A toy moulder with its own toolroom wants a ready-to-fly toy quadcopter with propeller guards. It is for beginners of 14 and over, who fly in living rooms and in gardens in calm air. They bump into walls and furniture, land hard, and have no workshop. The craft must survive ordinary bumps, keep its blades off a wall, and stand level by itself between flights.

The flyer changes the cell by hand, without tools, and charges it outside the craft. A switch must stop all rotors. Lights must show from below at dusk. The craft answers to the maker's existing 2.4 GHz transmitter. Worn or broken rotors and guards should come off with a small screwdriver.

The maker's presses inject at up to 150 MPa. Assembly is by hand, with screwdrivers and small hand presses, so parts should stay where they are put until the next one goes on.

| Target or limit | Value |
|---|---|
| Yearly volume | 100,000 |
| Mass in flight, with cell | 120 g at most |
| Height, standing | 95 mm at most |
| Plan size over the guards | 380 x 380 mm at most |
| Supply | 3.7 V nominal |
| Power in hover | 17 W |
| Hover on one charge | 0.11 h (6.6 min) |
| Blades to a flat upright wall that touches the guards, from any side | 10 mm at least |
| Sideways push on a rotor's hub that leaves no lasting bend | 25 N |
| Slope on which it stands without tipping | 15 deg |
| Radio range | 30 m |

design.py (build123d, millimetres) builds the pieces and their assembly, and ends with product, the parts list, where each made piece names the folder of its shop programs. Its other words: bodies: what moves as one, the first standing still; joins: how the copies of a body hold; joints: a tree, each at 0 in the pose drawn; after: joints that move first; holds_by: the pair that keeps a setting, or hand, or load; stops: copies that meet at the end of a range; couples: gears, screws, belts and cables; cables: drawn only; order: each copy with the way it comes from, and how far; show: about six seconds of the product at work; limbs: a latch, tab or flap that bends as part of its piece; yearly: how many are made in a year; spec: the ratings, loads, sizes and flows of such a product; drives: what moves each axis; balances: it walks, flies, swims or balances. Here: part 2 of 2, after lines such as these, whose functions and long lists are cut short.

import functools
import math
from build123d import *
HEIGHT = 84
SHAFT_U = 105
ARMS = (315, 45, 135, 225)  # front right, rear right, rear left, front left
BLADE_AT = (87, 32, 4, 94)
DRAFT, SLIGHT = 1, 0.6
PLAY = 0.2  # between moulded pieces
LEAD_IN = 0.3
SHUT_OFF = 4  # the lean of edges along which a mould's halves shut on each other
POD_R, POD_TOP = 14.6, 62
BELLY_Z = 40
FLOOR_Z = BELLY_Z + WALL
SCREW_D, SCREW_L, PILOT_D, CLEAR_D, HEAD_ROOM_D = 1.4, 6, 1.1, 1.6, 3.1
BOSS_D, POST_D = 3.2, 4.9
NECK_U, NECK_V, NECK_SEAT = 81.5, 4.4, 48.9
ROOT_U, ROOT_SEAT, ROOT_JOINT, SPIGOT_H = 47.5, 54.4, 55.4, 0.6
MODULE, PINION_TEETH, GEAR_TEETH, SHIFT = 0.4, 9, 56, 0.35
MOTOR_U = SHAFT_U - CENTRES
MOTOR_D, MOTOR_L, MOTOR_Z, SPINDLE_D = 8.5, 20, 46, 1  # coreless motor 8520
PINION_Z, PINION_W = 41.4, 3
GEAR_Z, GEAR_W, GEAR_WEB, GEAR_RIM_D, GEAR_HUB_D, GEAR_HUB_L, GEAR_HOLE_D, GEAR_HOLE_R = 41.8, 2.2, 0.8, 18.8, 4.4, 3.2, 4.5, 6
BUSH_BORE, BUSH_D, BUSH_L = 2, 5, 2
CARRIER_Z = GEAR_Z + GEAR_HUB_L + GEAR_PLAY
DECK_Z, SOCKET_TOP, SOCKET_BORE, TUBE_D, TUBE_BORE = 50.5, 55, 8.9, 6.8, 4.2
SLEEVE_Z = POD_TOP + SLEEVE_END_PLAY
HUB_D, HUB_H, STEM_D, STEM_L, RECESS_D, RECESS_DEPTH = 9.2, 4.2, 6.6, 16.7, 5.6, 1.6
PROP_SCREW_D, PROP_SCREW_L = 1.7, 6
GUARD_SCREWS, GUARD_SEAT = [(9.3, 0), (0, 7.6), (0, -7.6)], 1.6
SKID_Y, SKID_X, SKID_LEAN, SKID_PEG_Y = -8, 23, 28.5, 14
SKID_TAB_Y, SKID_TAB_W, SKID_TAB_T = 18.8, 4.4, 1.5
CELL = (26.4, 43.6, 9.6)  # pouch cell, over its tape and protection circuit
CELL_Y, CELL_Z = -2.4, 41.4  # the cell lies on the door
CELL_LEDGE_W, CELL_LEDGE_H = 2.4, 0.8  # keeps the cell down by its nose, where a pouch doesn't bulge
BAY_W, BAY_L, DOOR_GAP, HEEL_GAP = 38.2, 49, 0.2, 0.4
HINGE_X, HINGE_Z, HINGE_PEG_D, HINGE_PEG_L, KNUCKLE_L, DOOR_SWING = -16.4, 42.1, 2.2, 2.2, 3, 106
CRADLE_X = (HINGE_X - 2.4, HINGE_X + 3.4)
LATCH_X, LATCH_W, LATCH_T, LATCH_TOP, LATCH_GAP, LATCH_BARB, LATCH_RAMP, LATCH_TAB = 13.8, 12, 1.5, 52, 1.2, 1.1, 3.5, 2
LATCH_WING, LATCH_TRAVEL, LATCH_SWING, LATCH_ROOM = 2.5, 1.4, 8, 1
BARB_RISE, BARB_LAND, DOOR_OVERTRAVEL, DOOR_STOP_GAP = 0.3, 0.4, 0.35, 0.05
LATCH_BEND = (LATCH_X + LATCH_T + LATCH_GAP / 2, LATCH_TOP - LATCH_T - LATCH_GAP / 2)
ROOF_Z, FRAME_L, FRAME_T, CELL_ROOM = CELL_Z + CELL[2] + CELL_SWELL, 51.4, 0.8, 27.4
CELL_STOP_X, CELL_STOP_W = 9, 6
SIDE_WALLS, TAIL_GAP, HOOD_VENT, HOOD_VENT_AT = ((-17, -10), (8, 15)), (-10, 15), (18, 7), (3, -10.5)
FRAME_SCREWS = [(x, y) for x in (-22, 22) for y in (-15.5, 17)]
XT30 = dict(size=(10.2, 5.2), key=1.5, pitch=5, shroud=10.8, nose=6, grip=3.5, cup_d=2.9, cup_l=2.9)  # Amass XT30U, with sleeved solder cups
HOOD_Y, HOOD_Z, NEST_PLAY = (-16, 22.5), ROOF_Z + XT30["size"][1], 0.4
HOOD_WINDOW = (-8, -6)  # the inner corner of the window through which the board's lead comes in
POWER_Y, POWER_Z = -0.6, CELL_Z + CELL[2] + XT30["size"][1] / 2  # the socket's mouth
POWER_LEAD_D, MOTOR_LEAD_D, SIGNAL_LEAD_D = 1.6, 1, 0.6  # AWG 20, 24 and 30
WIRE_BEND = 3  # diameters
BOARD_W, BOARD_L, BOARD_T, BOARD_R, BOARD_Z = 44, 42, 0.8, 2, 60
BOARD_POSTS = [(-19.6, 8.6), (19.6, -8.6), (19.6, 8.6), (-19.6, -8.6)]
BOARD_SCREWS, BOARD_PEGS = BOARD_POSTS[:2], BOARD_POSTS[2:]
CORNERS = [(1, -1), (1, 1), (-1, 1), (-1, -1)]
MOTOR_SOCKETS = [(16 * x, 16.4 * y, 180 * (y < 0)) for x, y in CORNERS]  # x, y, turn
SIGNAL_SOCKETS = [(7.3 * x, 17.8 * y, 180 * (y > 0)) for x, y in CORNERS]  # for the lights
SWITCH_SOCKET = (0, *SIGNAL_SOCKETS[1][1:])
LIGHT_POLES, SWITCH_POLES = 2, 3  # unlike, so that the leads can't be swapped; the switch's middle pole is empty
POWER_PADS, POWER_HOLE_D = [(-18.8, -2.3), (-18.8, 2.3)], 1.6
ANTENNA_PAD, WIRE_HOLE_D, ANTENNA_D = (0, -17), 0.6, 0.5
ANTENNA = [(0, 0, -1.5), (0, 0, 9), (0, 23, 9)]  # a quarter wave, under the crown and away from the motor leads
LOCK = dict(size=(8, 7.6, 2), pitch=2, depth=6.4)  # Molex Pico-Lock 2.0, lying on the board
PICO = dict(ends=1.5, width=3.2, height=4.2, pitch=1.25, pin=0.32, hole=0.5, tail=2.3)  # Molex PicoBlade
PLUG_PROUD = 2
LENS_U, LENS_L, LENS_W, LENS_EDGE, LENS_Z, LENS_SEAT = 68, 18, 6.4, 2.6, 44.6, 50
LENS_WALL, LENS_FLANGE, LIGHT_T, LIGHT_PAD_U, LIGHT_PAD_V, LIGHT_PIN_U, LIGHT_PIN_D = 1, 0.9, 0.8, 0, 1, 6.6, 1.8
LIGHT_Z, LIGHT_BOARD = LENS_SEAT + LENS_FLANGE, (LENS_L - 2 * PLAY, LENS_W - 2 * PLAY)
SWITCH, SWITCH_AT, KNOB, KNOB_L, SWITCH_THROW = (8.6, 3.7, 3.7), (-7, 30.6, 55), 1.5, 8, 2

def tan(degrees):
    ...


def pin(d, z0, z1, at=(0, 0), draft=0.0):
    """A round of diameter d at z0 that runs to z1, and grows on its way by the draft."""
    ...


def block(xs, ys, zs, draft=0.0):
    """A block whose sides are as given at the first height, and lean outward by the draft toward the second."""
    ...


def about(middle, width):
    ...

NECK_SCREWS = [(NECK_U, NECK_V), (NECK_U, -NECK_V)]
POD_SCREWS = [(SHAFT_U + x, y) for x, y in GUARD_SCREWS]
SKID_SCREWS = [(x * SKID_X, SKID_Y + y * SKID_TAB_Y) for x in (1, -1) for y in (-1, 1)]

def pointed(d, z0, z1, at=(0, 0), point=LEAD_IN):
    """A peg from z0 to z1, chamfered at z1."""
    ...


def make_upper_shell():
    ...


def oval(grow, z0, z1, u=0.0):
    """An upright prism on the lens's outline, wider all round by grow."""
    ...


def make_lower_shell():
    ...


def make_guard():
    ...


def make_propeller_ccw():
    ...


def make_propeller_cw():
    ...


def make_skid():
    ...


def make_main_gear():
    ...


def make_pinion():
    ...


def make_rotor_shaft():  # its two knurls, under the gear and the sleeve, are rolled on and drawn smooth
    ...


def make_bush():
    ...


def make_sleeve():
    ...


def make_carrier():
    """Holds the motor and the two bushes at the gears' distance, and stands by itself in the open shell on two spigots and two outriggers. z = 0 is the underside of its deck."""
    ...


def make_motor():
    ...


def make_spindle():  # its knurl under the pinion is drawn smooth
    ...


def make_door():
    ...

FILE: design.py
def hood(wall):
    """The raised middle of the frame's roof, that much outside its room."""
    (y0, y1), foot = HOOD_Y, ROOF_Z - (not wall)
    return block(about(0, CELL_ROOM + 2 * wall), (y0 - wall, y1 + wall), (foot, HOOD_Z + wall), -SLIGHT)


def hood_window():
    """Passes the socket on the board's lead when the board goes on."""
    x, y = HOOD_WINDOW
    return block((-CELL_ROOM / 2 - 2, x), (HOOD_Y[0] - 2, y), (ROOF_Z + FRAME_T, BOARD_Z), SHUT_OFF)


def make_battery_frame():
    half_w, top, side = BAY_W / 2 + 0.4, ROOF_Z + FRAME_T, CELL_ROOM / 2
    nest_w, nest_y = XT30["size"][0] + 2 * NEST_PLAY, (POWER_Y - XT30["grip"] - NEST_PLAY, POWER_Y + XT30["shroud"] + NEST_PLAY)
    with BuildPart() as part:
        with BuildSketch(Plane.XY.offset(ROOF_Z)):
            Rectangle(2 * half_w, FRAME_L + 0.4)
            for x, y in FRAME_SCREWS + BOARD_POSTS:
                SlotCenterPoint((x * 0.9, y), (x, y), BOSS_D + 0.6)
            with Locations((0, -20.9)):
                with GridLocations(12.4, 0, 2, 1):
                    RectangleRounded(10, 5, 1.5, mode=Mode.SUBTRACT)
            with Locations(*FRAME_SCREWS):
                Circle(CLEAR_D / 2, mode=Mode.SUBTRACT)
            with Locations((side + FRAME_T + 5, 0)):  # for the latch
                Rectangle(10, LATCH_W + LATCH_ROOM, mode=Mode.SUBTRACT)
        extrude(amount=FRAME_T)
        add(hood(FRAME_T))
        add([hood(0), hood_window(), block((side - FRAME_T, half_w), about(0, LATCH_W + LATCH_ROOM), (ROOF_Z + FRAME_T / 2, CELL_Z))], mode=Mode.SUBTRACT)
        # the plug's nest, open downward and at both ends; its rim is the roof over the cell
        add(block(about(0, nest_w + 2 * FRAME_T), (nest_y[0] - FRAME_T, nest_y[1] + FRAME_T), (ROOF_Z, HOOD_Z), SLIGHT))
        add([block(about(0, nest_w), nest_y, (HOOD_Z, ROOF_Z), SLIGHT), block(about(0, nest_w - 2.4), (nest_y[0] - 2, nest_y[1] + 2), (HOOD_Z, ROOF_Z), SLIGHT),
             block(about(0, nest_w), nest_y, (ROOF_Z + LEAD_IN, ROOF_Z), 45)], mode=Mode.SUBTRACT)
        with BuildSketch(Plane.XY.offset(HOOD_Z)):  # vents
            with Locations((0, sum(nest_y) / 2)):
                RectangleRounded(7, 11, 1.5)
                with GridLocations(19.6, 0, 2, 1):
                    RectangleRounded(4.6, 14, 1.5)
            with Locations(HOOD_VENT_AT):
                RectangleRounded(*HOOD_VENT, 1.5)
        extrude(amount=FRAME_T, mode=Mode.SUBTRACT)
        # end walls, whose notches shut the door's pegs into their cradles
        add([block(about(0, 2 * half_w - 0.4), (end * FRAME_L / 2, end * (FRAME_L / 2 - FRAME_T)), (FLOOR_Z, ROOF_Z), SLIGHT) for end in (1, -1)])
        add(block((-BAY_W, CRADLE_X[1] + PLAY), about(0, FRAME_L + 2), (BELLY_Z, HINGE_Z + (HINGE_PEG_D + PLAY) / 2)), mode=Mode.SUBTRACT)
        add(block(TAIL_GAP, (BAY_L / 2, FRAME_L), (ROOF_Z, BELLY_Z), SLIGHT), mode=Mode.SUBTRACT)  # the tail's wall is open between its feet
        # side walls, which the door shuts against, and a stop behind the cell
        add([block((way * (side + 0.1), way * (side + 0.1 + FRAME_T)), ys, (CELL_Z + gap, ROOF_Z), SLIGHT)
             for way, gap in ((1, DOOR_OVERTRAVEL), (-1, DOOR_STOP_GAP)) for ys in SIDE_WALLS])
        stop, heights = CELL_Y + CELL[1] / 2 + FRAME_T, (CELL_Z + CELL[2] / 2, HOOD_Z)
        add([block(about(CELL_STOP_X, CELL_STOP_W), about(stop, FRAME_T), heights, SLIGHT),
             block(about(CELL_STOP_X, FRAME_T), (stop, HOOD_Y[1] + FRAME_T / 2), heights, SLIGHT)])
        add(block(about(0, CELL_ROOM), (FRAME_T / 2 - FRAME_L / 2, CELL_Y - CELL[1] / 2 + CELL_LEDGE_W), (ROOF_Z - CELL_LEDGE_H, top)))  # the ledge over the cell's nose
        # the board lies on four posts: two take its screws, two place it
        add([pin(BOSS_D, BOARD_Z, top, at, DRAFT) for at in BOARD_POSTS])
        add([pointed(CLEAR_D - PLAY, BOARD_Z, BOARD_Z + BOARD_T + LEAD_IN, at) for at in BOARD_PEGS])
        add([*(pin(PILOT_D, BOARD_Z, top, at) for at in BOARD_SCREWS), *(pin(CLEAR_D, ROOF_Z, BOARD_Z - FRAME_T, at, -DRAFT) for at in BOARD_PEGS)], mode=Mode.SUBTRACT)
    return part.part


def lens_dome(wall):
    with BuildPart() as part:
        with BuildSketch(Plane.XY.offset(LENS_FLANGE)):
            SlotOverall(LENS_L - 2 * wall, LENS_W - 2 * wall)
        extrude(amount=LENS_Z + wall - LENS_SEAT - LENS_FLANGE, taper=2 * DRAFT)
        fillet(part.faces().sort_by(Axis.Z)[0].edges(), LENS_EDGE - wall)
    return part.part


def make_lens():
    """z = 0 is the underside of its flange."""
    with BuildPart() as part:
        add(lens_dome(0))
        add(oval(LENS_WALL, 0, LENS_FLANGE + LIGHT_T))  # the flange, with a nest for the light board
        add([lens_dome(LENS_WALL), oval(0, LENS_FLANGE, LENS_FLANGE + LIGHT_T)], mode=Mode.SUBTRACT)
    return part.part


LIGHT_PADS = [(LIGHT_PAD_U, LIGHT_PAD_V), (LIGHT_PAD_U, -LIGHT_PAD_V)]


def make_light_board():
    with BuildPart() as part:
        with BuildSketch():
            SlotOverall(*LIGHT_BOARD)
            with Locations(*LIGHT_PADS):
                Circle(WIRE_HOLE_D / 2, mode=Mode.SUBTRACT)
        extrude(amount=LIGHT_T)
    return part.part


def pole_places(poles):
    """Along an upright header, from its middle."""
    return [(k - (poles - 1) / 2) * PICO["pitch"] for k in range(poles)]


def header_size(poles):
    return 2 * (pole_places(poles)[-1] + PICO["ends"]), PICO["width"], PICO["height"]


HEADERS = [*((*place, LIGHT_POLES) for place in SIGNAL_SOCKETS), (*SWITCH_SOCKET, SWITCH_POLES)]
BOARD_HOLES = [*((at, CLEAR_D) for at in BOARD_POSTS), *((at, POWER_HOLE_D) for at in POWER_PADS), (ANTENNA_PAD, WIRE_HOLE_D),
               *(((x + along, y), PICO["hole"]) for x, y, _, poles in HEADERS for along in pole_places(poles))]


def make_flight_board():
    with BuildPart() as part:
        with BuildSketch():
            RectangleRounded(BOARD_W, BOARD_L, BOARD_R)
            for at, d in BOARD_HOLES:
                with Locations(at):
                    Circle(d / 2, mode=Mode.SUBTRACT)
        extrude(amount=BOARD_T)
    return part.part


def make_antenna():
    with BuildPart() as part:
        with BuildLine():
            FilletPolyline(*ANTENNA, radius=2)
        with BuildSketch(Plane(ANTENNA[0])):
            Circle(ANTENNA_D / 2)
        sweep()
    return part.part


def make_signal_socket(poles=LIGHT_POLES):
    """An upright header with a keyway."""
    w, l, h = header_size(poles)
    with BuildPart() as part:
        add(block(about(0, w), about(0, l), (0, h)))
        add([block(about(0, w - 1), about(0, l - 1), (1.2, h)), block(about(0, 1.1), (0, l), (1.2, h))], mode=Mode.SUBTRACT)
        add([pin(PICO["pin"], 0, -PICO["tail"], (along, 0)) for along in pole_places(poles)])
    return part.part


def make_signal_plug(poles=LIGHT_POLES):
    w, l, h = header_size(poles)
    with BuildPart() as part:
        add([block(about(0, w - 0.98), about(0, l - 0.98), (1.2, h)), block(about(0, 1), (0, l / 2), (1.6, h)), block(about(0, w), about(0, l), (h, h + PLUG_PROUD))])
    return part.part


def make_switch_socket():
    return make_signal_socket(SWITCH_POLES)


def make_switch_plug():
    return make_signal_plug(SWITCH_POLES)


def make_motor_socket():
    """A flat two-pole header with its mouth toward +y, and a keyway in its roof."""
    w, l, h = LOCK["size"]
    with BuildPart() as part:
        add(block(about(0, w), about(0, l), (0, h)))
        add([block(about(0, w - 1.6), (l / 2 - LOCK["depth"], l), (0.3, h - 0.3)), block(about(0, 4.4), (l / 2 - 2, l), (0.3, h))], mode=Mode.SUBTRACT)
    return part.part


def make_motor_plug():
    w, l, h = LOCK["size"]
    with BuildPart() as part:
        add([block(about(0, w - 1.58), (l / 2 - LOCK["depth"], l / 2), (0.29, h - 0.29)), block(about(0, 4.2), (l / 2 - 1.9, l / 2), (0.3, h)),
             block(about(0, w), (l / 2, l / 2 + PLUG_PROUD), (0.3, h))])
    return part.part


def power_section(inset):
    """Across the power plug: two bevelled corners key it."""
    w, h = XT30["size"]
    with BuildSketch() as section:
        Rectangle(w - 2 * inset, h - 2 * inset)
        chamfer(section.vertices().group_by(Axis.X)[0], XT30["key"] - 0.6 * inset)
    return section.sketch


def power_half(body, way):
    """A housing from y = 0 that way along y, with its two solder cups."""
    with BuildPart() as part:
        with BuildSketch(Plane.XZ):
            add(power_section(0))
        extrude(amount=-way * body)
        with BuildSketch(Plane.XZ.offset(-way * body)):
            with GridLocations(XT30["pitch"], 0, 2, 1):
                Circle(XT30["cup_d"] / 2)
        extrude(amount=-way * XT30["cup_l"])
    return part.part


def make_power_socket():
    with BuildPart() as part:
        add(power_half(XT30["shroud"], 1))
        with BuildSketch(Plane.XZ):
            add(power_section(0.6))
        extrude(amount=-XT30["nose"], mode=Mode.SUBTRACT)
    return part.part


def make_power_plug():
    with BuildPart() as part:
        add(power_half(XT30["grip"], -1))
        with BuildSketch(Plane.XZ):
            add(power_section(0.59))
        extrude(amount=-XT30["nose"])
    return part.part


def make_cell():
    with BuildPart() as part:
        Box(*CELL, align=(Align.CENTER, Align.CENTER, Align.MIN))
        fillet(part.edges(), 1.2)
    return part.part


def make_switch():
    w, l, h = SWITCH
    with BuildPart() as part:
        Box(*SWITCH)
        add([block(about(0, 3.4 + SWITCH_THROW), (0, l / 2 - 0.4), about(0, 2.6)), block(about(0, KNOB + SWITCH_THROW), (0, l), about(0, KNOB + 0.1))], mode=Mode.SUBTRACT)
        add([block(about(x, 0.5), (0, -l / 2 - 2.5), about(0, 0.3)) for x in (-2.5, 0, 2.5)])
    return part.part


def make_slider():
    l = SWITCH[1]
    with BuildPart() as part:
        add([block(about(0, 3.3), (0.05, l / 2 - 0.45), about(0, 2.5)), block(about(0, KNOB), (0.05, l / 2 + KNOB_L), about(0, KNOB))])
    return part.part


def make_screw(d, length):
    """A pan-head screw for plastics, with a cross recess."""
    head_d, head_h, point = 1.9 * d, 0.83 * d, 0.8 * d
    with BuildPart() as part:
        with BuildSketch(Plane.XZ):
            Polygon((0, -length), (0.1 * d, -length), (d / 2, point - length), (d / 2, 0), (head_d / 2, 0), (head_d / 2, 0.55 * head_h), (0.35 * head_d, head_h), (0, head_h), align=None)
        revolve()
        add([block(about(0, a), about(0, b), (head_h / 2, head_h)) for a, b in ((d, d / 4), (d / 4, d))], mode=Mode.SUBTRACT)
    return part.part


def arm(k, u=0.0, v=0.0, z=0.0):
    return Rot(Z=ARMS[k]) * Pos(u, v, z)


def rotor(k, z):
    return arm(k, SHAFT_U, 0, z) * Rot(Z=BLADE_AT[k] - ARMS[k])


FOUR = range(4)
OVER = Rot(X=180)
BOARD_TOP = BOARD_Z + BOARD_T

if __name__ == "__main__":
    guard, cw, ccw, skid = make_guard(), make_propeller_cw(), make_propeller_ccw(), make_skid()
    gear, pinion, shaft, bush, sleeve, carrier = make_main_gear(), make_pinion(), make_rotor_shaft(), make_bush(), make_sleeve(), make_carrier()
    motor, spindle, lens, light = make_motor(), make_spindle(), make_lens(), make_light_board()
    motor_socket, motor_plug, signal_socket, signal_plug = make_motor_socket(), make_motor_plug(), make_signal_socket(), make_signal_plug()
    screw, prop_screw = make_screw(SCREW_D, SCREW_L), make_screw(PROP_SCREW_D, PROP_SCREW_L)
    assembly = Compound(children=[
        Location() * make_lower_shell(),  # Lower shell-1
        Location() * make_upper_shell(),  # Upper shell-1
        *[arm(k, SHAFT_U, 0, POD_TOP) * guard for k in FOUR],  # Guard
        *[rotor(k, HEIGHT) * cw for k in (0, 2)],  # Propeller CW
        *[rotor(k, HEIGHT) * ccw for k in (1, 3)],  # Propeller CCW
        *[Pos(Y=SKID_Y) * Rot(Z=turn) * skid for turn in (0, 180)],  # Skid
        *[arm(k, SHAFT_U, 0, DECK_Z) * carrier for k in FOUR],  # Motor carrier
        *[arm(k, SHAFT_U, 0, z) * bush for z in (CARRIER_Z, POD_TOP - BUSH_L) for k in FOUR],  # Bush
        *[arm(k, SHAFT_U, 0, GEAR_Z) * shaft for k in FOUR],  # Rotor shaft
        *[arm(k, SHAFT_U, 0, GEAR_Z) * Rot(Z=180 / GEAR_TEETH) * gear for k in FOUR],  # Main gear
        *[rotor(k, SLEEVE_Z) * sleeve for k in FOUR],  # Propeller sleeve
        *[arm(k, MOTOR_U, 0, MOTOR_Z) * motor for k in FOUR],  # Motor
        *[arm(k, MOTOR_U, 0, MOTOR_Z) * spindle for k in FOUR],  # Motor spindle
        *[arm(k, MOTOR_U, 0, PINION_Z) * pinion for k in FOUR],  # Pinion
        Location() * make_door(),  # Battery door-1
        Location() * make_battery_frame(),  # Battery frame-1
        Pos(0, CELL_Y, CELL_Z) * make_cell(),  # Cell-1
        Pos(0, POWER_Y, POWER_Z) * make_power_socket(),  # Power socket-1
        Pos(0, POWER_Y, POWER_Z) * make_power_plug(),  # Power plug-1
        Pos(Z=BOARD_Z) * make_flight_board(),  # Flight board-1
        Pos(*ANTENNA_PAD, BOARD_TOP) * make_antenna(),  # Antenna-1
        *[Pos(x, y, BOARD_TOP) * Rot(Z=turn) * motor_socket for x, y, turn in MOTOR_SOCKETS],  # Motor socket
        *[Pos(x, y, BOARD_TOP) * Rot(Z=turn) * motor_plug for x, y, turn in MOTOR_SOCKETS],  # Motor plug
        *[Pos(x, y, BOARD_TOP) * Rot(Z=turn) * signal_socket for x, y, turn in SIGNAL_SOCKETS],  # Signal socket
        *[Pos(x, y, BOARD_TOP) * Rot(Z=turn) * signal_plug for x, y, turn in SIGNAL_SOCKETS],  # Signal plug
        Pos(*SWITCH_SOCKET[:2], BOARD_TOP) * Rot(Z=SWITCH_SOCKET[2]) * make_switch_socket(),  # Switch socket-1
        Pos(*SWITCH_SOCKET[:2], BOARD_TOP) * Rot(Z=SWITCH_SOCKET[2]) * make_switch_plug(),  # Switch plug-1
        *[arm(k, LENS_U, 0, LENS_SEAT) * lens for k in FOUR],  # Lens
        *[arm(k, LENS_U, 0, LIGHT_Z + LIGHT_T) * OVER * light for k in FOUR],  # Light board
        Pos(*SWITCH_AT) * make_switch(),  # Switch-1
        Pos(*SWITCH_AT) * Pos(X=-SWITCH_THROW / 2) * make_slider(),  # Switch slider-1
        *[arm(k, *at, z) * OVER * screw for k in FOUR for at, z in [*((at, NECK_SEAT) for at in NECK_SCREWS), ((ROOT_U, 0), ROOT_SEAT)]],  # Shell screw
        *[arm(k, *at, POD_TOP + GUARD_SEAT) * screw for k in FOUR for at in POD_SCREWS],  # Guard screw
        *[Pos(*at, BELLY_Z - SKID_TAB_T) * OVER * screw for at in SKID_SCREWS],  # Skid screw
        *[Pos(*at, ROOF_Z + FRAME_T) * screw for at in FRAME_SCREWS],  # Frame screw
        *[Pos(*at, BOARD_TOP) * screw for at in BOARD_SCREWS],  # Board screw
        *[rotor(k, HEIGHT - RECESS_DEPTH) * prop_screw for k in FOUR],  # Propeller screw
    ])


def spot(k, u, v, z):
    return list(arm(k, u, v, z).position)


def lead(d, colour, *corners):
    """A wire that runs straight from corner to corner, and rounds each on its least radius."""
    corners, radius = [Vector(*p) for p in corners], WIRE_BEND * d
    ways = [(b - a).normalized() for a, b in zip(corners, corners[1:])]
    through = [(corners[0], ways[0])]
    for corner, come, go in zip(corners[1:], ways, ways[1:]):
        reach = radius * tan(come.get_angle(go) / 2)
        middle = corner + (go - come).normalized() * (math.hypot(radius, reach) - radius)
        through += [(corner - come * reach, come), (middle, (come + go).normalized()), (corner + go * reach, go)]
    through.append((corners[-1], ways[-1]))
    return {"d": d, "finish": f"{colour} plastic", "through": [["airframe", list(p), list(way)] for p, way in through]}


def into_plug(at, poles, side, source):
    """The arch on which a wire comes from the source and drops into the outer pole on that side of an upright plug."""
    end = Vector(at[0] + side * pole_places(poles)[-1], at[1], BOARD_TOP + PICO["height"] + PLUG_PROUD)
    over, out = end + Vector(0, 0, 2), Vector(source[0] - end.X, source[1] - end.Y).normalized()
    return [tuple(p) for p in (over + out * 3.4, over, end)]


def motor_leads(k):
    """The plus lead goes to pin 1 of the plug, which is the outer pole on two arms and the inner on the others.
    The motor hangs spindle down and turns against its rotor, so a clockwise rotor takes a clockwise motor."""
    course = [(MOTOR_U + 1.5, 1.2, MOTOR_Z + MOTOR_L), (MOTOR_U - 1, 1.2, 67), (87, 1.2, 66.8), (77, 1.6, 59), (62, 2.3, 59), (ROOT_U, 2.8, 60.8)]
    (sx, sy), (x, y, _), z = CORNERS[k], MOTOR_SOCKETS[k], BOARD_TOP + LOCK["size"][2] / 2
    back = y + sy * (LOCK["size"][1] / 2 + PLUG_PROUD)
    for pole, colour in zip((sx * sy, -sx * sy), ("white", "black") if k % 2 else ("red", "blue")):
        points = [spot(k, u, -pole * sx * sy * v, height) for u, v, height in course]
        yield lead(MOTOR_LEAD_D, colour, *points, *((x + sx * pole * LOCK["pitch"] / 2, back + sy * out, z) for out in (2.6 - 0.4 * pole, 0)))


def light_leads(k):
    hand = CORNERS[k][0] * CORNERS[k][1]
    for side, colour in ((-hand, "red"), (hand, "black")):
        course = [(LENS_U, side * LIGHT_PAD_V, LIGHT_Z + LIGHT_T), (LENS_U, side * LIGHT_PAD_V, 54), (63, 2.8 + side * 0.5, 55.5), (ROOT_U, 4.6 + side * 0.45, 58), (38, 7.6 + side * 0.5, 60.5)]
        points = [spot(k, u, hand * v, z) for u, v, z in course]
        yield lead(SIGNAL_LEAD_D, colour, *points, *into_plug(SIGNAL_SOCKETS[k], LIGHT_POLES, -side * CORNERS[k][0], points[-1]))


def switch_leads():
    x, y, z = SWITCH_AT
    tip = y - SWITCH[1] / 2 - 2.5
    for pole, terminal in ((-1, x), (1, x + 2.5)):
        points = [(terminal, tip, z), (terminal, tip - 2, z), (terminal, tip - 2, BOARD_TOP), (pole * 0.8, tip - 2, BOARD_TOP + 5)]
        yield lead(SIGNAL_LEAD_D, "yellow", *points, *into_plug(SWITCH_SOCKET, SWITCH_POLES, pole, points[-1]))


def power_leads():
    """The cell's lead is about 45 long. The board's lead winds round the hood's edge and a post, which relieve its pads, and has 40 free inside the hood:
    with the cell out, the socket hangs below the belly, where two hands part it from the plug."""
    bend, pole_x = WIRE_BEND * POWER_LEAD_D + 0.1, XT30["pitch"] / 2
    plug_end, socket_end = POWER_Y - XT30["grip"] - XT30["cup_l"], POWER_Y + XT30["shroud"] + XT30["cup_l"]
    lane, cell_end, hook_y, outside = pole_x + 2 * bend, CELL_Y + CELL[1] / 2, POWER_PADS[0][1] - 2 * bend, POWER_PADS[0][0] - 2 * bend
    for side, colour, (x, y) in zip((1, -1), ("red", "black"), POWER_PADS):  # plus is the pole on the plug's flat side
        pole = side * pole_x
        turn, z = plug_end - bend - 1.2 + side, POWER_Z - 0.1 - side * 0.85  # along the hood's sides one wire lies over the other
        yield lead(POWER_LEAD_D, colour, (pole, plug_end, POWER_Z), (pole, turn, POWER_Z), (lane, turn, z), (lane, 0, z),
                   (lane - 1.7 + side, cell_end - 7, z), (lane - 1.7 + side, cell_end - 2, CELL_Z + CELL[2]))
        turn, z = socket_end + bend + 1.2 + side, ROOF_Z + FRAME_T + 1.8 + side * 0.85
        yield lead(POWER_LEAD_D, colour, (pole, socket_end, POWER_Z), (pole, turn, POWER_Z), (-lane, turn, z), (-lane, hook_y, z),
                   (outside, hook_y, z), (outside, y, z), (outside, y, BOARD_TOP + bend), (x, y, BOARD_TOP + bend), (x, y, BOARD_TOP))


def copies(name, first, last):
    return [f"{name}-{n}" for n in range(first, last + 1)]


def put(names, way, travel):
    return {"put": [names] if isinstance(names, str) else names, "from": way, "travel": travel}


def drive_steps(n):
    return [{"group": f"shaft {n}", "steps": [{"put": [f"Rotor shaft-{n}"]}, put(f"Main gear-{n}", UP, 30)]},
            {"group": f"motor {n}", "steps": [{"put": [f"Motor-{n}", f"Motor spindle-{n}"]}, put(f"Pinion-{n}", DOWN, 6)]},
            {"group": f"drive {n}", "steps": [{"put": [f"Motor carrier-{n}"]}, put(f"Bush-{n}", DOWN, 5), put(f"Bush-{n + 4}", UP, 5), put(f"@shaft {n}", DOWN, 28),
                                              put(f"Propeller sleeve-{n}", UP, 10), put(f"@motor {n}", UP, 42)]}]


def made(folder, material, finish):
    return {"folder": folder, "material": material, "finish": finish}


def bought(name, material, finish, grams):
    return {"bought": name, "material": material, "finish": finish, "grams": grams}


UP, DOWN = [0, 0, 1], [0, 0, -1]
DOOR_OPEN = {"aside": dict.fromkeys(("Battery door-1", "latch"), [0, 0, -30])}
ROTORS = (1, 2, 3, 4)
PROPELLERS = dict(zip(ROTORS, ("Propeller CW-1", "Propeller CCW-1", "Propeller CW-2", "Propeller CCW-2")))
RATIO, MESH_EFFICIENCY = GEAR_TEETH / PINION_TEETH, 0.9
# At full throttle and half charge a rotor takes 6.2 mN m and lifts 50 g; the craft hovers at about 4200 rpm and 4.6 mN m.
MOTOR_RATED, MOTOR_STALL, MOTOR_RPM = 0.0011, 0.0029, 31000  # N m, N m, at the rated torque
MOTOR = ("coreless DC motor 8520, 3.7 V 1.85 A, with leads and knurled spindle; seen on the spindle's end, "
         "two clockwise (red plus, blue minus) for rotors 1 and 3, and two anticlockwise (white plus, black minus) for rotors 2 and 4")
SLIDE_SWITCH = "slide switch SS12D00, 0.5 A"
SCREW = {"bought": f"TAPPING {SCREW_D}x{SCREW_L}", "finish": "blackened steel"}
SOLDERED = [*copies("Motor socket", 1, 4), *copies("Signal socket", 1, 4), "Switch socket-1", "Antenna-1"]
LATCH_SPAN = LATCH_W + 2 * LATCH_WING + LATCH_ROOM
LATCH_ROOT = [LATCH_BEND[0] + (LATCH_GAP + LATCH_T) / 2, 0, LATCH_BEND[1]]


def spin(turns):
    return {f"rotor {n}": 360 * turns * (-1) ** n for n in ROTORS}


product = {
    "name": "Toy quadcopter with propeller guards",
    "yearly": 100000,
    "pieces": {
        "Lower shell": made("lower_shell", "ABS", "black plastic"),
        "Upper shell": made("upper_shell", "ABS", "#c9982f paint"),
        "Guard": made("guard", "PP", "black plastic"),
        "Propeller CW": made("propeller_cw", "PP", "black plastic"),
        "Propeller CCW": made("propeller_ccw", "PP", "black plastic"),
        "Skid": made("skid", "PP", "black plastic"),
        "Motor carrier": made("motor_carrier", "PA6", "black plastic"),
        "Bush": made("bush", "sintered bronze", "bronze"),
        "Rotor shaft": made("rotor_shaft", "bolt steel 23MnB4", "nickel"),
        "Main gear": made("main_gear", "acetal (POM)", "white plastic"),
        "Propeller sleeve": made("propeller_sleeve", "acetal (POM)", "white plastic"),
        "Pinion": made("pinion", "PA6", "#d9a441 plastic"),
        "Battery door": made("battery_door", "ABS", "black plastic"),
        "Battery frame": made("battery_frame", "PP", "black plastic"),
        "Lens": made("lens", "PC", "clear"),
        "Flight board": made("flight_board", "FR4", "#b3202a plastic"),
        "Light board": made("light_board", "FR4", "white plastic"),
        "Motor": bought(MOTOR, "steel", "nickel", 4.9),
        "Motor spindle": bought(MOTOR, "steel", "steel", 0.13),
        "Cell": bought("lithium-polymer pouch cell, 3.7 V 750 mAh 25 C (50 C in bursts), with protection circuit", "aluminium", "aluminium", 19),
        "Power socket": bought("Amass XT30U-M on an AWG 20 lead, 15 A, 30 A in bursts", "PA6", "yellow plastic", 0.8),
        "Power plug": bought("Amass XT30U-F, 15 A, 30 A in bursts", "PA6", "yellow plastic", 0.8),
        "Antenna": bought("wire antenna 2.4 GHz, 31 mm, enamelled copper 0.5 mm", "copper", "copper", 0.06),
        "Motor socket": bought("header Pico-Lock 2.0 205338-0002, 6.5 A", "PA6", "white plastic", 0.12),
        "Motor plug": bought("plug Pico-Lock 2.0 205341-0202, 6.5 A", "PA6", "white plastic", 0.1),
        "Signal socket": bought("header PicoBlade 53047-0210, 1 A", "PA6", "white plastic", 0.05),
        "Signal plug": bought("plug PicoBlade 51021-0200, 1 A", "PA6", "white plastic", 0.04),
        "Switch socket": bought("header PicoBlade 53047-0310, 1 A", "PA6", "white plastic", 0.07),
        "Switch plug": bought("plug PicoBlade 51021-0300, 1 A", "PA6", "white plastic", 0.05),
        "Switch": bought(SLIDE_SWITCH, "steel", "steel", 0.25),
        "Switch slider": bought(SLIDE_SWITCH, "PA6", "black plastic", 0.05),
        "Shell screw": SCREW, "Guard screw": SCREW, "Skid screw": SCREW, "Frame screw": SCREW, "Board screw": SCREW,
        "Propeller screw": {"bought": f"TAPPING {PROP_SCREW_D}x{PROP_SCREW_L}", "finish": "nickel"},
    },
    "bodies": {
        "airframe": ["Lower shell-1"],
        **{f"rotor {n}": [PROPELLERS[n], f"Propeller sleeve-{n}", f"Propeller screw-{n}", f"Rotor shaft-{n}", f"Main gear-{n}"] for n in ROTORS},
        **{f"motor {n}": [f"Motor spindle-{n}", f"Pinion-{n}"] for n in ROTORS},
        "door": ["Battery door-1"],
        "switch": ["Switch slider-1"],
    },

    "joins": [
        *([f"{a}-{n}", f"{b}-{n}", "press"] for n in ROTORS for a, b in (("Main gear", "Rotor shaft"), ("Propeller sleeve", "Rotor shaft"), ("Pinion", "Motor spindle"), ("Motor", "Motor carrier"), ("Motor plug", "Motor socket"))),
        *([f"Bush-{n + upper}", f"Motor carrier-{n}", "press"] for n in ROTORS for upper in (0, 4)),
        *([f"Signal plug-{n}", f"Signal socket-{n}", "press"] for n in ROTORS),
        ["Switch plug-1", "Switch socket-1", "press"],
        *([copy, "Flight board-1", "solder"] for copy in SOLDERED),
        ["Power plug-1", "Power socket-1", "press"],
    ],
    "joints": [
        *({"name": f"rotor {n}", "type": "hinge", "on": "airframe", "moves": f"rotor {n}", "at": spot(n - 1, SHAFT_U, 0, POD_TOP), "axis": UP} for n in ROTORS),
        *({"name": f"motor {n}", "type": "hinge", "on": "airframe", "moves": f"motor {n}", "at": spot(n - 1, MOTOR_U, 0, MOTOR_Z), "axis": UP} for n in ROTORS),
        {"name": "door", "type": "hinge", "on": "airframe", "moves": "door", "at": [HINGE_X, 0, HINGE_Z], "axis": [0, 1, 0], "range": [0, DOOR_SWING],
         "after": {"latch": LATCH_SWING}, "holds_by": ["latch", "Lower shell-1"]},
        {"name": "switch", "type": "slide", "on": "airframe", "moves": "switch", "at": list(SWITCH_AT), "axis": [1, 0, 0], "range": [0, SWITCH_THROW], "holds_by": ["Switch slider-1", "Switch-1"]},
    ],
    "limbs": [{"name": "latch", "of": "Battery door-1", "box": [[LATCH_BEND[0] + 0.3, -LATCH_SPAN / 2, BELLY_Z - LATCH_TAB - 1], [BAY_W, LATCH_SPAN / 2, LATCH_ROOT[2]]],
               "at": LATCH_ROOT, "axis": [0, 1, 0], "range": [0, LATCH_SWING]}],
    "stops": [{"joint": "door", "at": 0, "between": ["Battery door-1", "Battery frame-1"]}, {"joint": "door", "at": DOOR_SWING, "between": ["Battery door-1", "Skid-2"]},
              *({"joint": "switch", "at": end, "between": ["Switch slider-1", "Switch-1"]} for end in (0, SWITCH_THROW))],
    "couples": [{"follows": f"motor {n}", "drive": f"rotor {n}", "ratio": -RATIO, "between": [f"Pinion-{n}", f"Main gear-{n}"]} for n in ROTORS],
    "drives": [{"joint": f"rotor {n}", "by": [f"Motor-{n}", f"Motor spindle-{n}"], "rated": MOTOR_RATED * RATIO * MESH_EFFICIENCY, "peak": MOTOR_STALL * RATIO * MESH_EFFICIENCY,
                "speed": round(6 * MOTOR_RPM / RATIO), "brake": False} for n in ROTORS],
    "balances": True,
    # Rails: VM, 3.7 V, from the cell (18.7 A, 37 A in bursts) through the XT30 pair (15 A, 30 A in bursts) and AWG 20 leads to J1, feeds the motors:
    #   4.7 A in hover, 7.5 A at full throttle, 18.4 A at most in the moment in which all four start or stall.
    #   ON, 3.7 V and 110 mA behind the switch, feeds the lights and U4. +2V8, 2.8 V and 30 mA from U4, feeds controller, sensor, radio and amplifiers.
    # Motors 1 to 4, 1.85 A each and 4.6 A stalled: low-side transistors Q1 to Q4 with 3 A flywheel diodes, 6.5 A sockets J2 to J5 with plus on pin 1, a pair of AWG 24 leads along each arm.
    #   Each motor's current passes its own 10 milliohm shunt, R11 to R14, which U5 to U8 amplify 50 times for an analogue input of U1: 0.93 V at full throttle, 2.3 V stalled.
    #   U1 stops all motors when one draws over 3 A for 0.2 s, which warms it by 1.5 K; the firmware is no part of this design.
    # Lights 1 to 4, 20 mA each: transistor Q5, sockets J6 to J9, a red and black pair along each arm.
    # Switch: the yellow pair to the outer poles of the three-pole socket J10; off, it takes the gate drive from Q1 to Q4 and so cuts all motors.
    # Inertial sensor U2 and radio U3 are on the board; the antenna is soldered to J11.
    "cables": [*(wire for k in FOUR for wire in (*motor_leads(k), *light_leads(k))), *switch_leads(), *power_leads()],
    "order": [
        *(step for n in ROTORS for step in drive_steps(n)),
        {"group": "board", "steps": [{"put": ["Flight board-1"]}, put(SOLDERED, UP, 6)]},
        {"put": ["Lower shell-1"]},
        put(copies("Skid", 1, 2), DOWN, 10), put(copies("Skid screw", 1, 4), DOWN, 8),
        put("Battery door-1", UP, 22),
        put("Battery frame-1", UP, 20), put(copies("Frame screw", 1, 4), UP, 12),
        put(copies("Lens", 1, 4), UP, 14), put(copies("Light board", 1, 4), UP, 8),
        put(["Switch-1", "Switch slider-1"], UP, 8),
        put("@board", UP, 10), put(copies("Board screw", 1, 2), UP, 12),
        *(put(f"@drive {n}", UP, 20) for n in ROTORS),
        *(put(f"Motor plug-{n}", [0, y, 0], 8) for n, (_, y) in zip(ROTORS, CORNERS)), put([*copies("Signal plug", 1, 4), "Switch plug-1"], UP, 10),
        put("Upper shell-1", UP, 36), put(copies("Shell screw", 1, 12), DOWN, 22),
        put(copies("Guard", 1, 4), UP, 24), put(copies("Guard screw", 1, 12), UP, 24),
        put(list(PROPELLERS.values()), UP, 18), put(copies("Propeller screw", 1, 4), UP, 10),
        # As before each flight: the plug is mated outside and laid in its nest, and the cell follows, both through the open door
        {"group": "plug", "steps": [{"put": ["Power socket-1"]}, put("Power plug-1", [0, -1, 0], 10)]},
        put("@plug", DOWN, 20) | DOOR_OPEN, put("Cell-1", DOWN, 14) | DOOR_OPEN,
    ],
    "show": [{"move": {"switch": SWITCH_THROW}, "seconds": 0.5}, {"light": True, "seconds": 0.5},
             {"move": spin(1), "seconds": 1.5}, {"move": spin(7), "seconds": 3.5, "steady": True}],
    "spec": {"size": [None, None, HEIGHT], "grams": 120,
             "volts": 3.7, "watts": 17, "run_hours": 0.11},
}
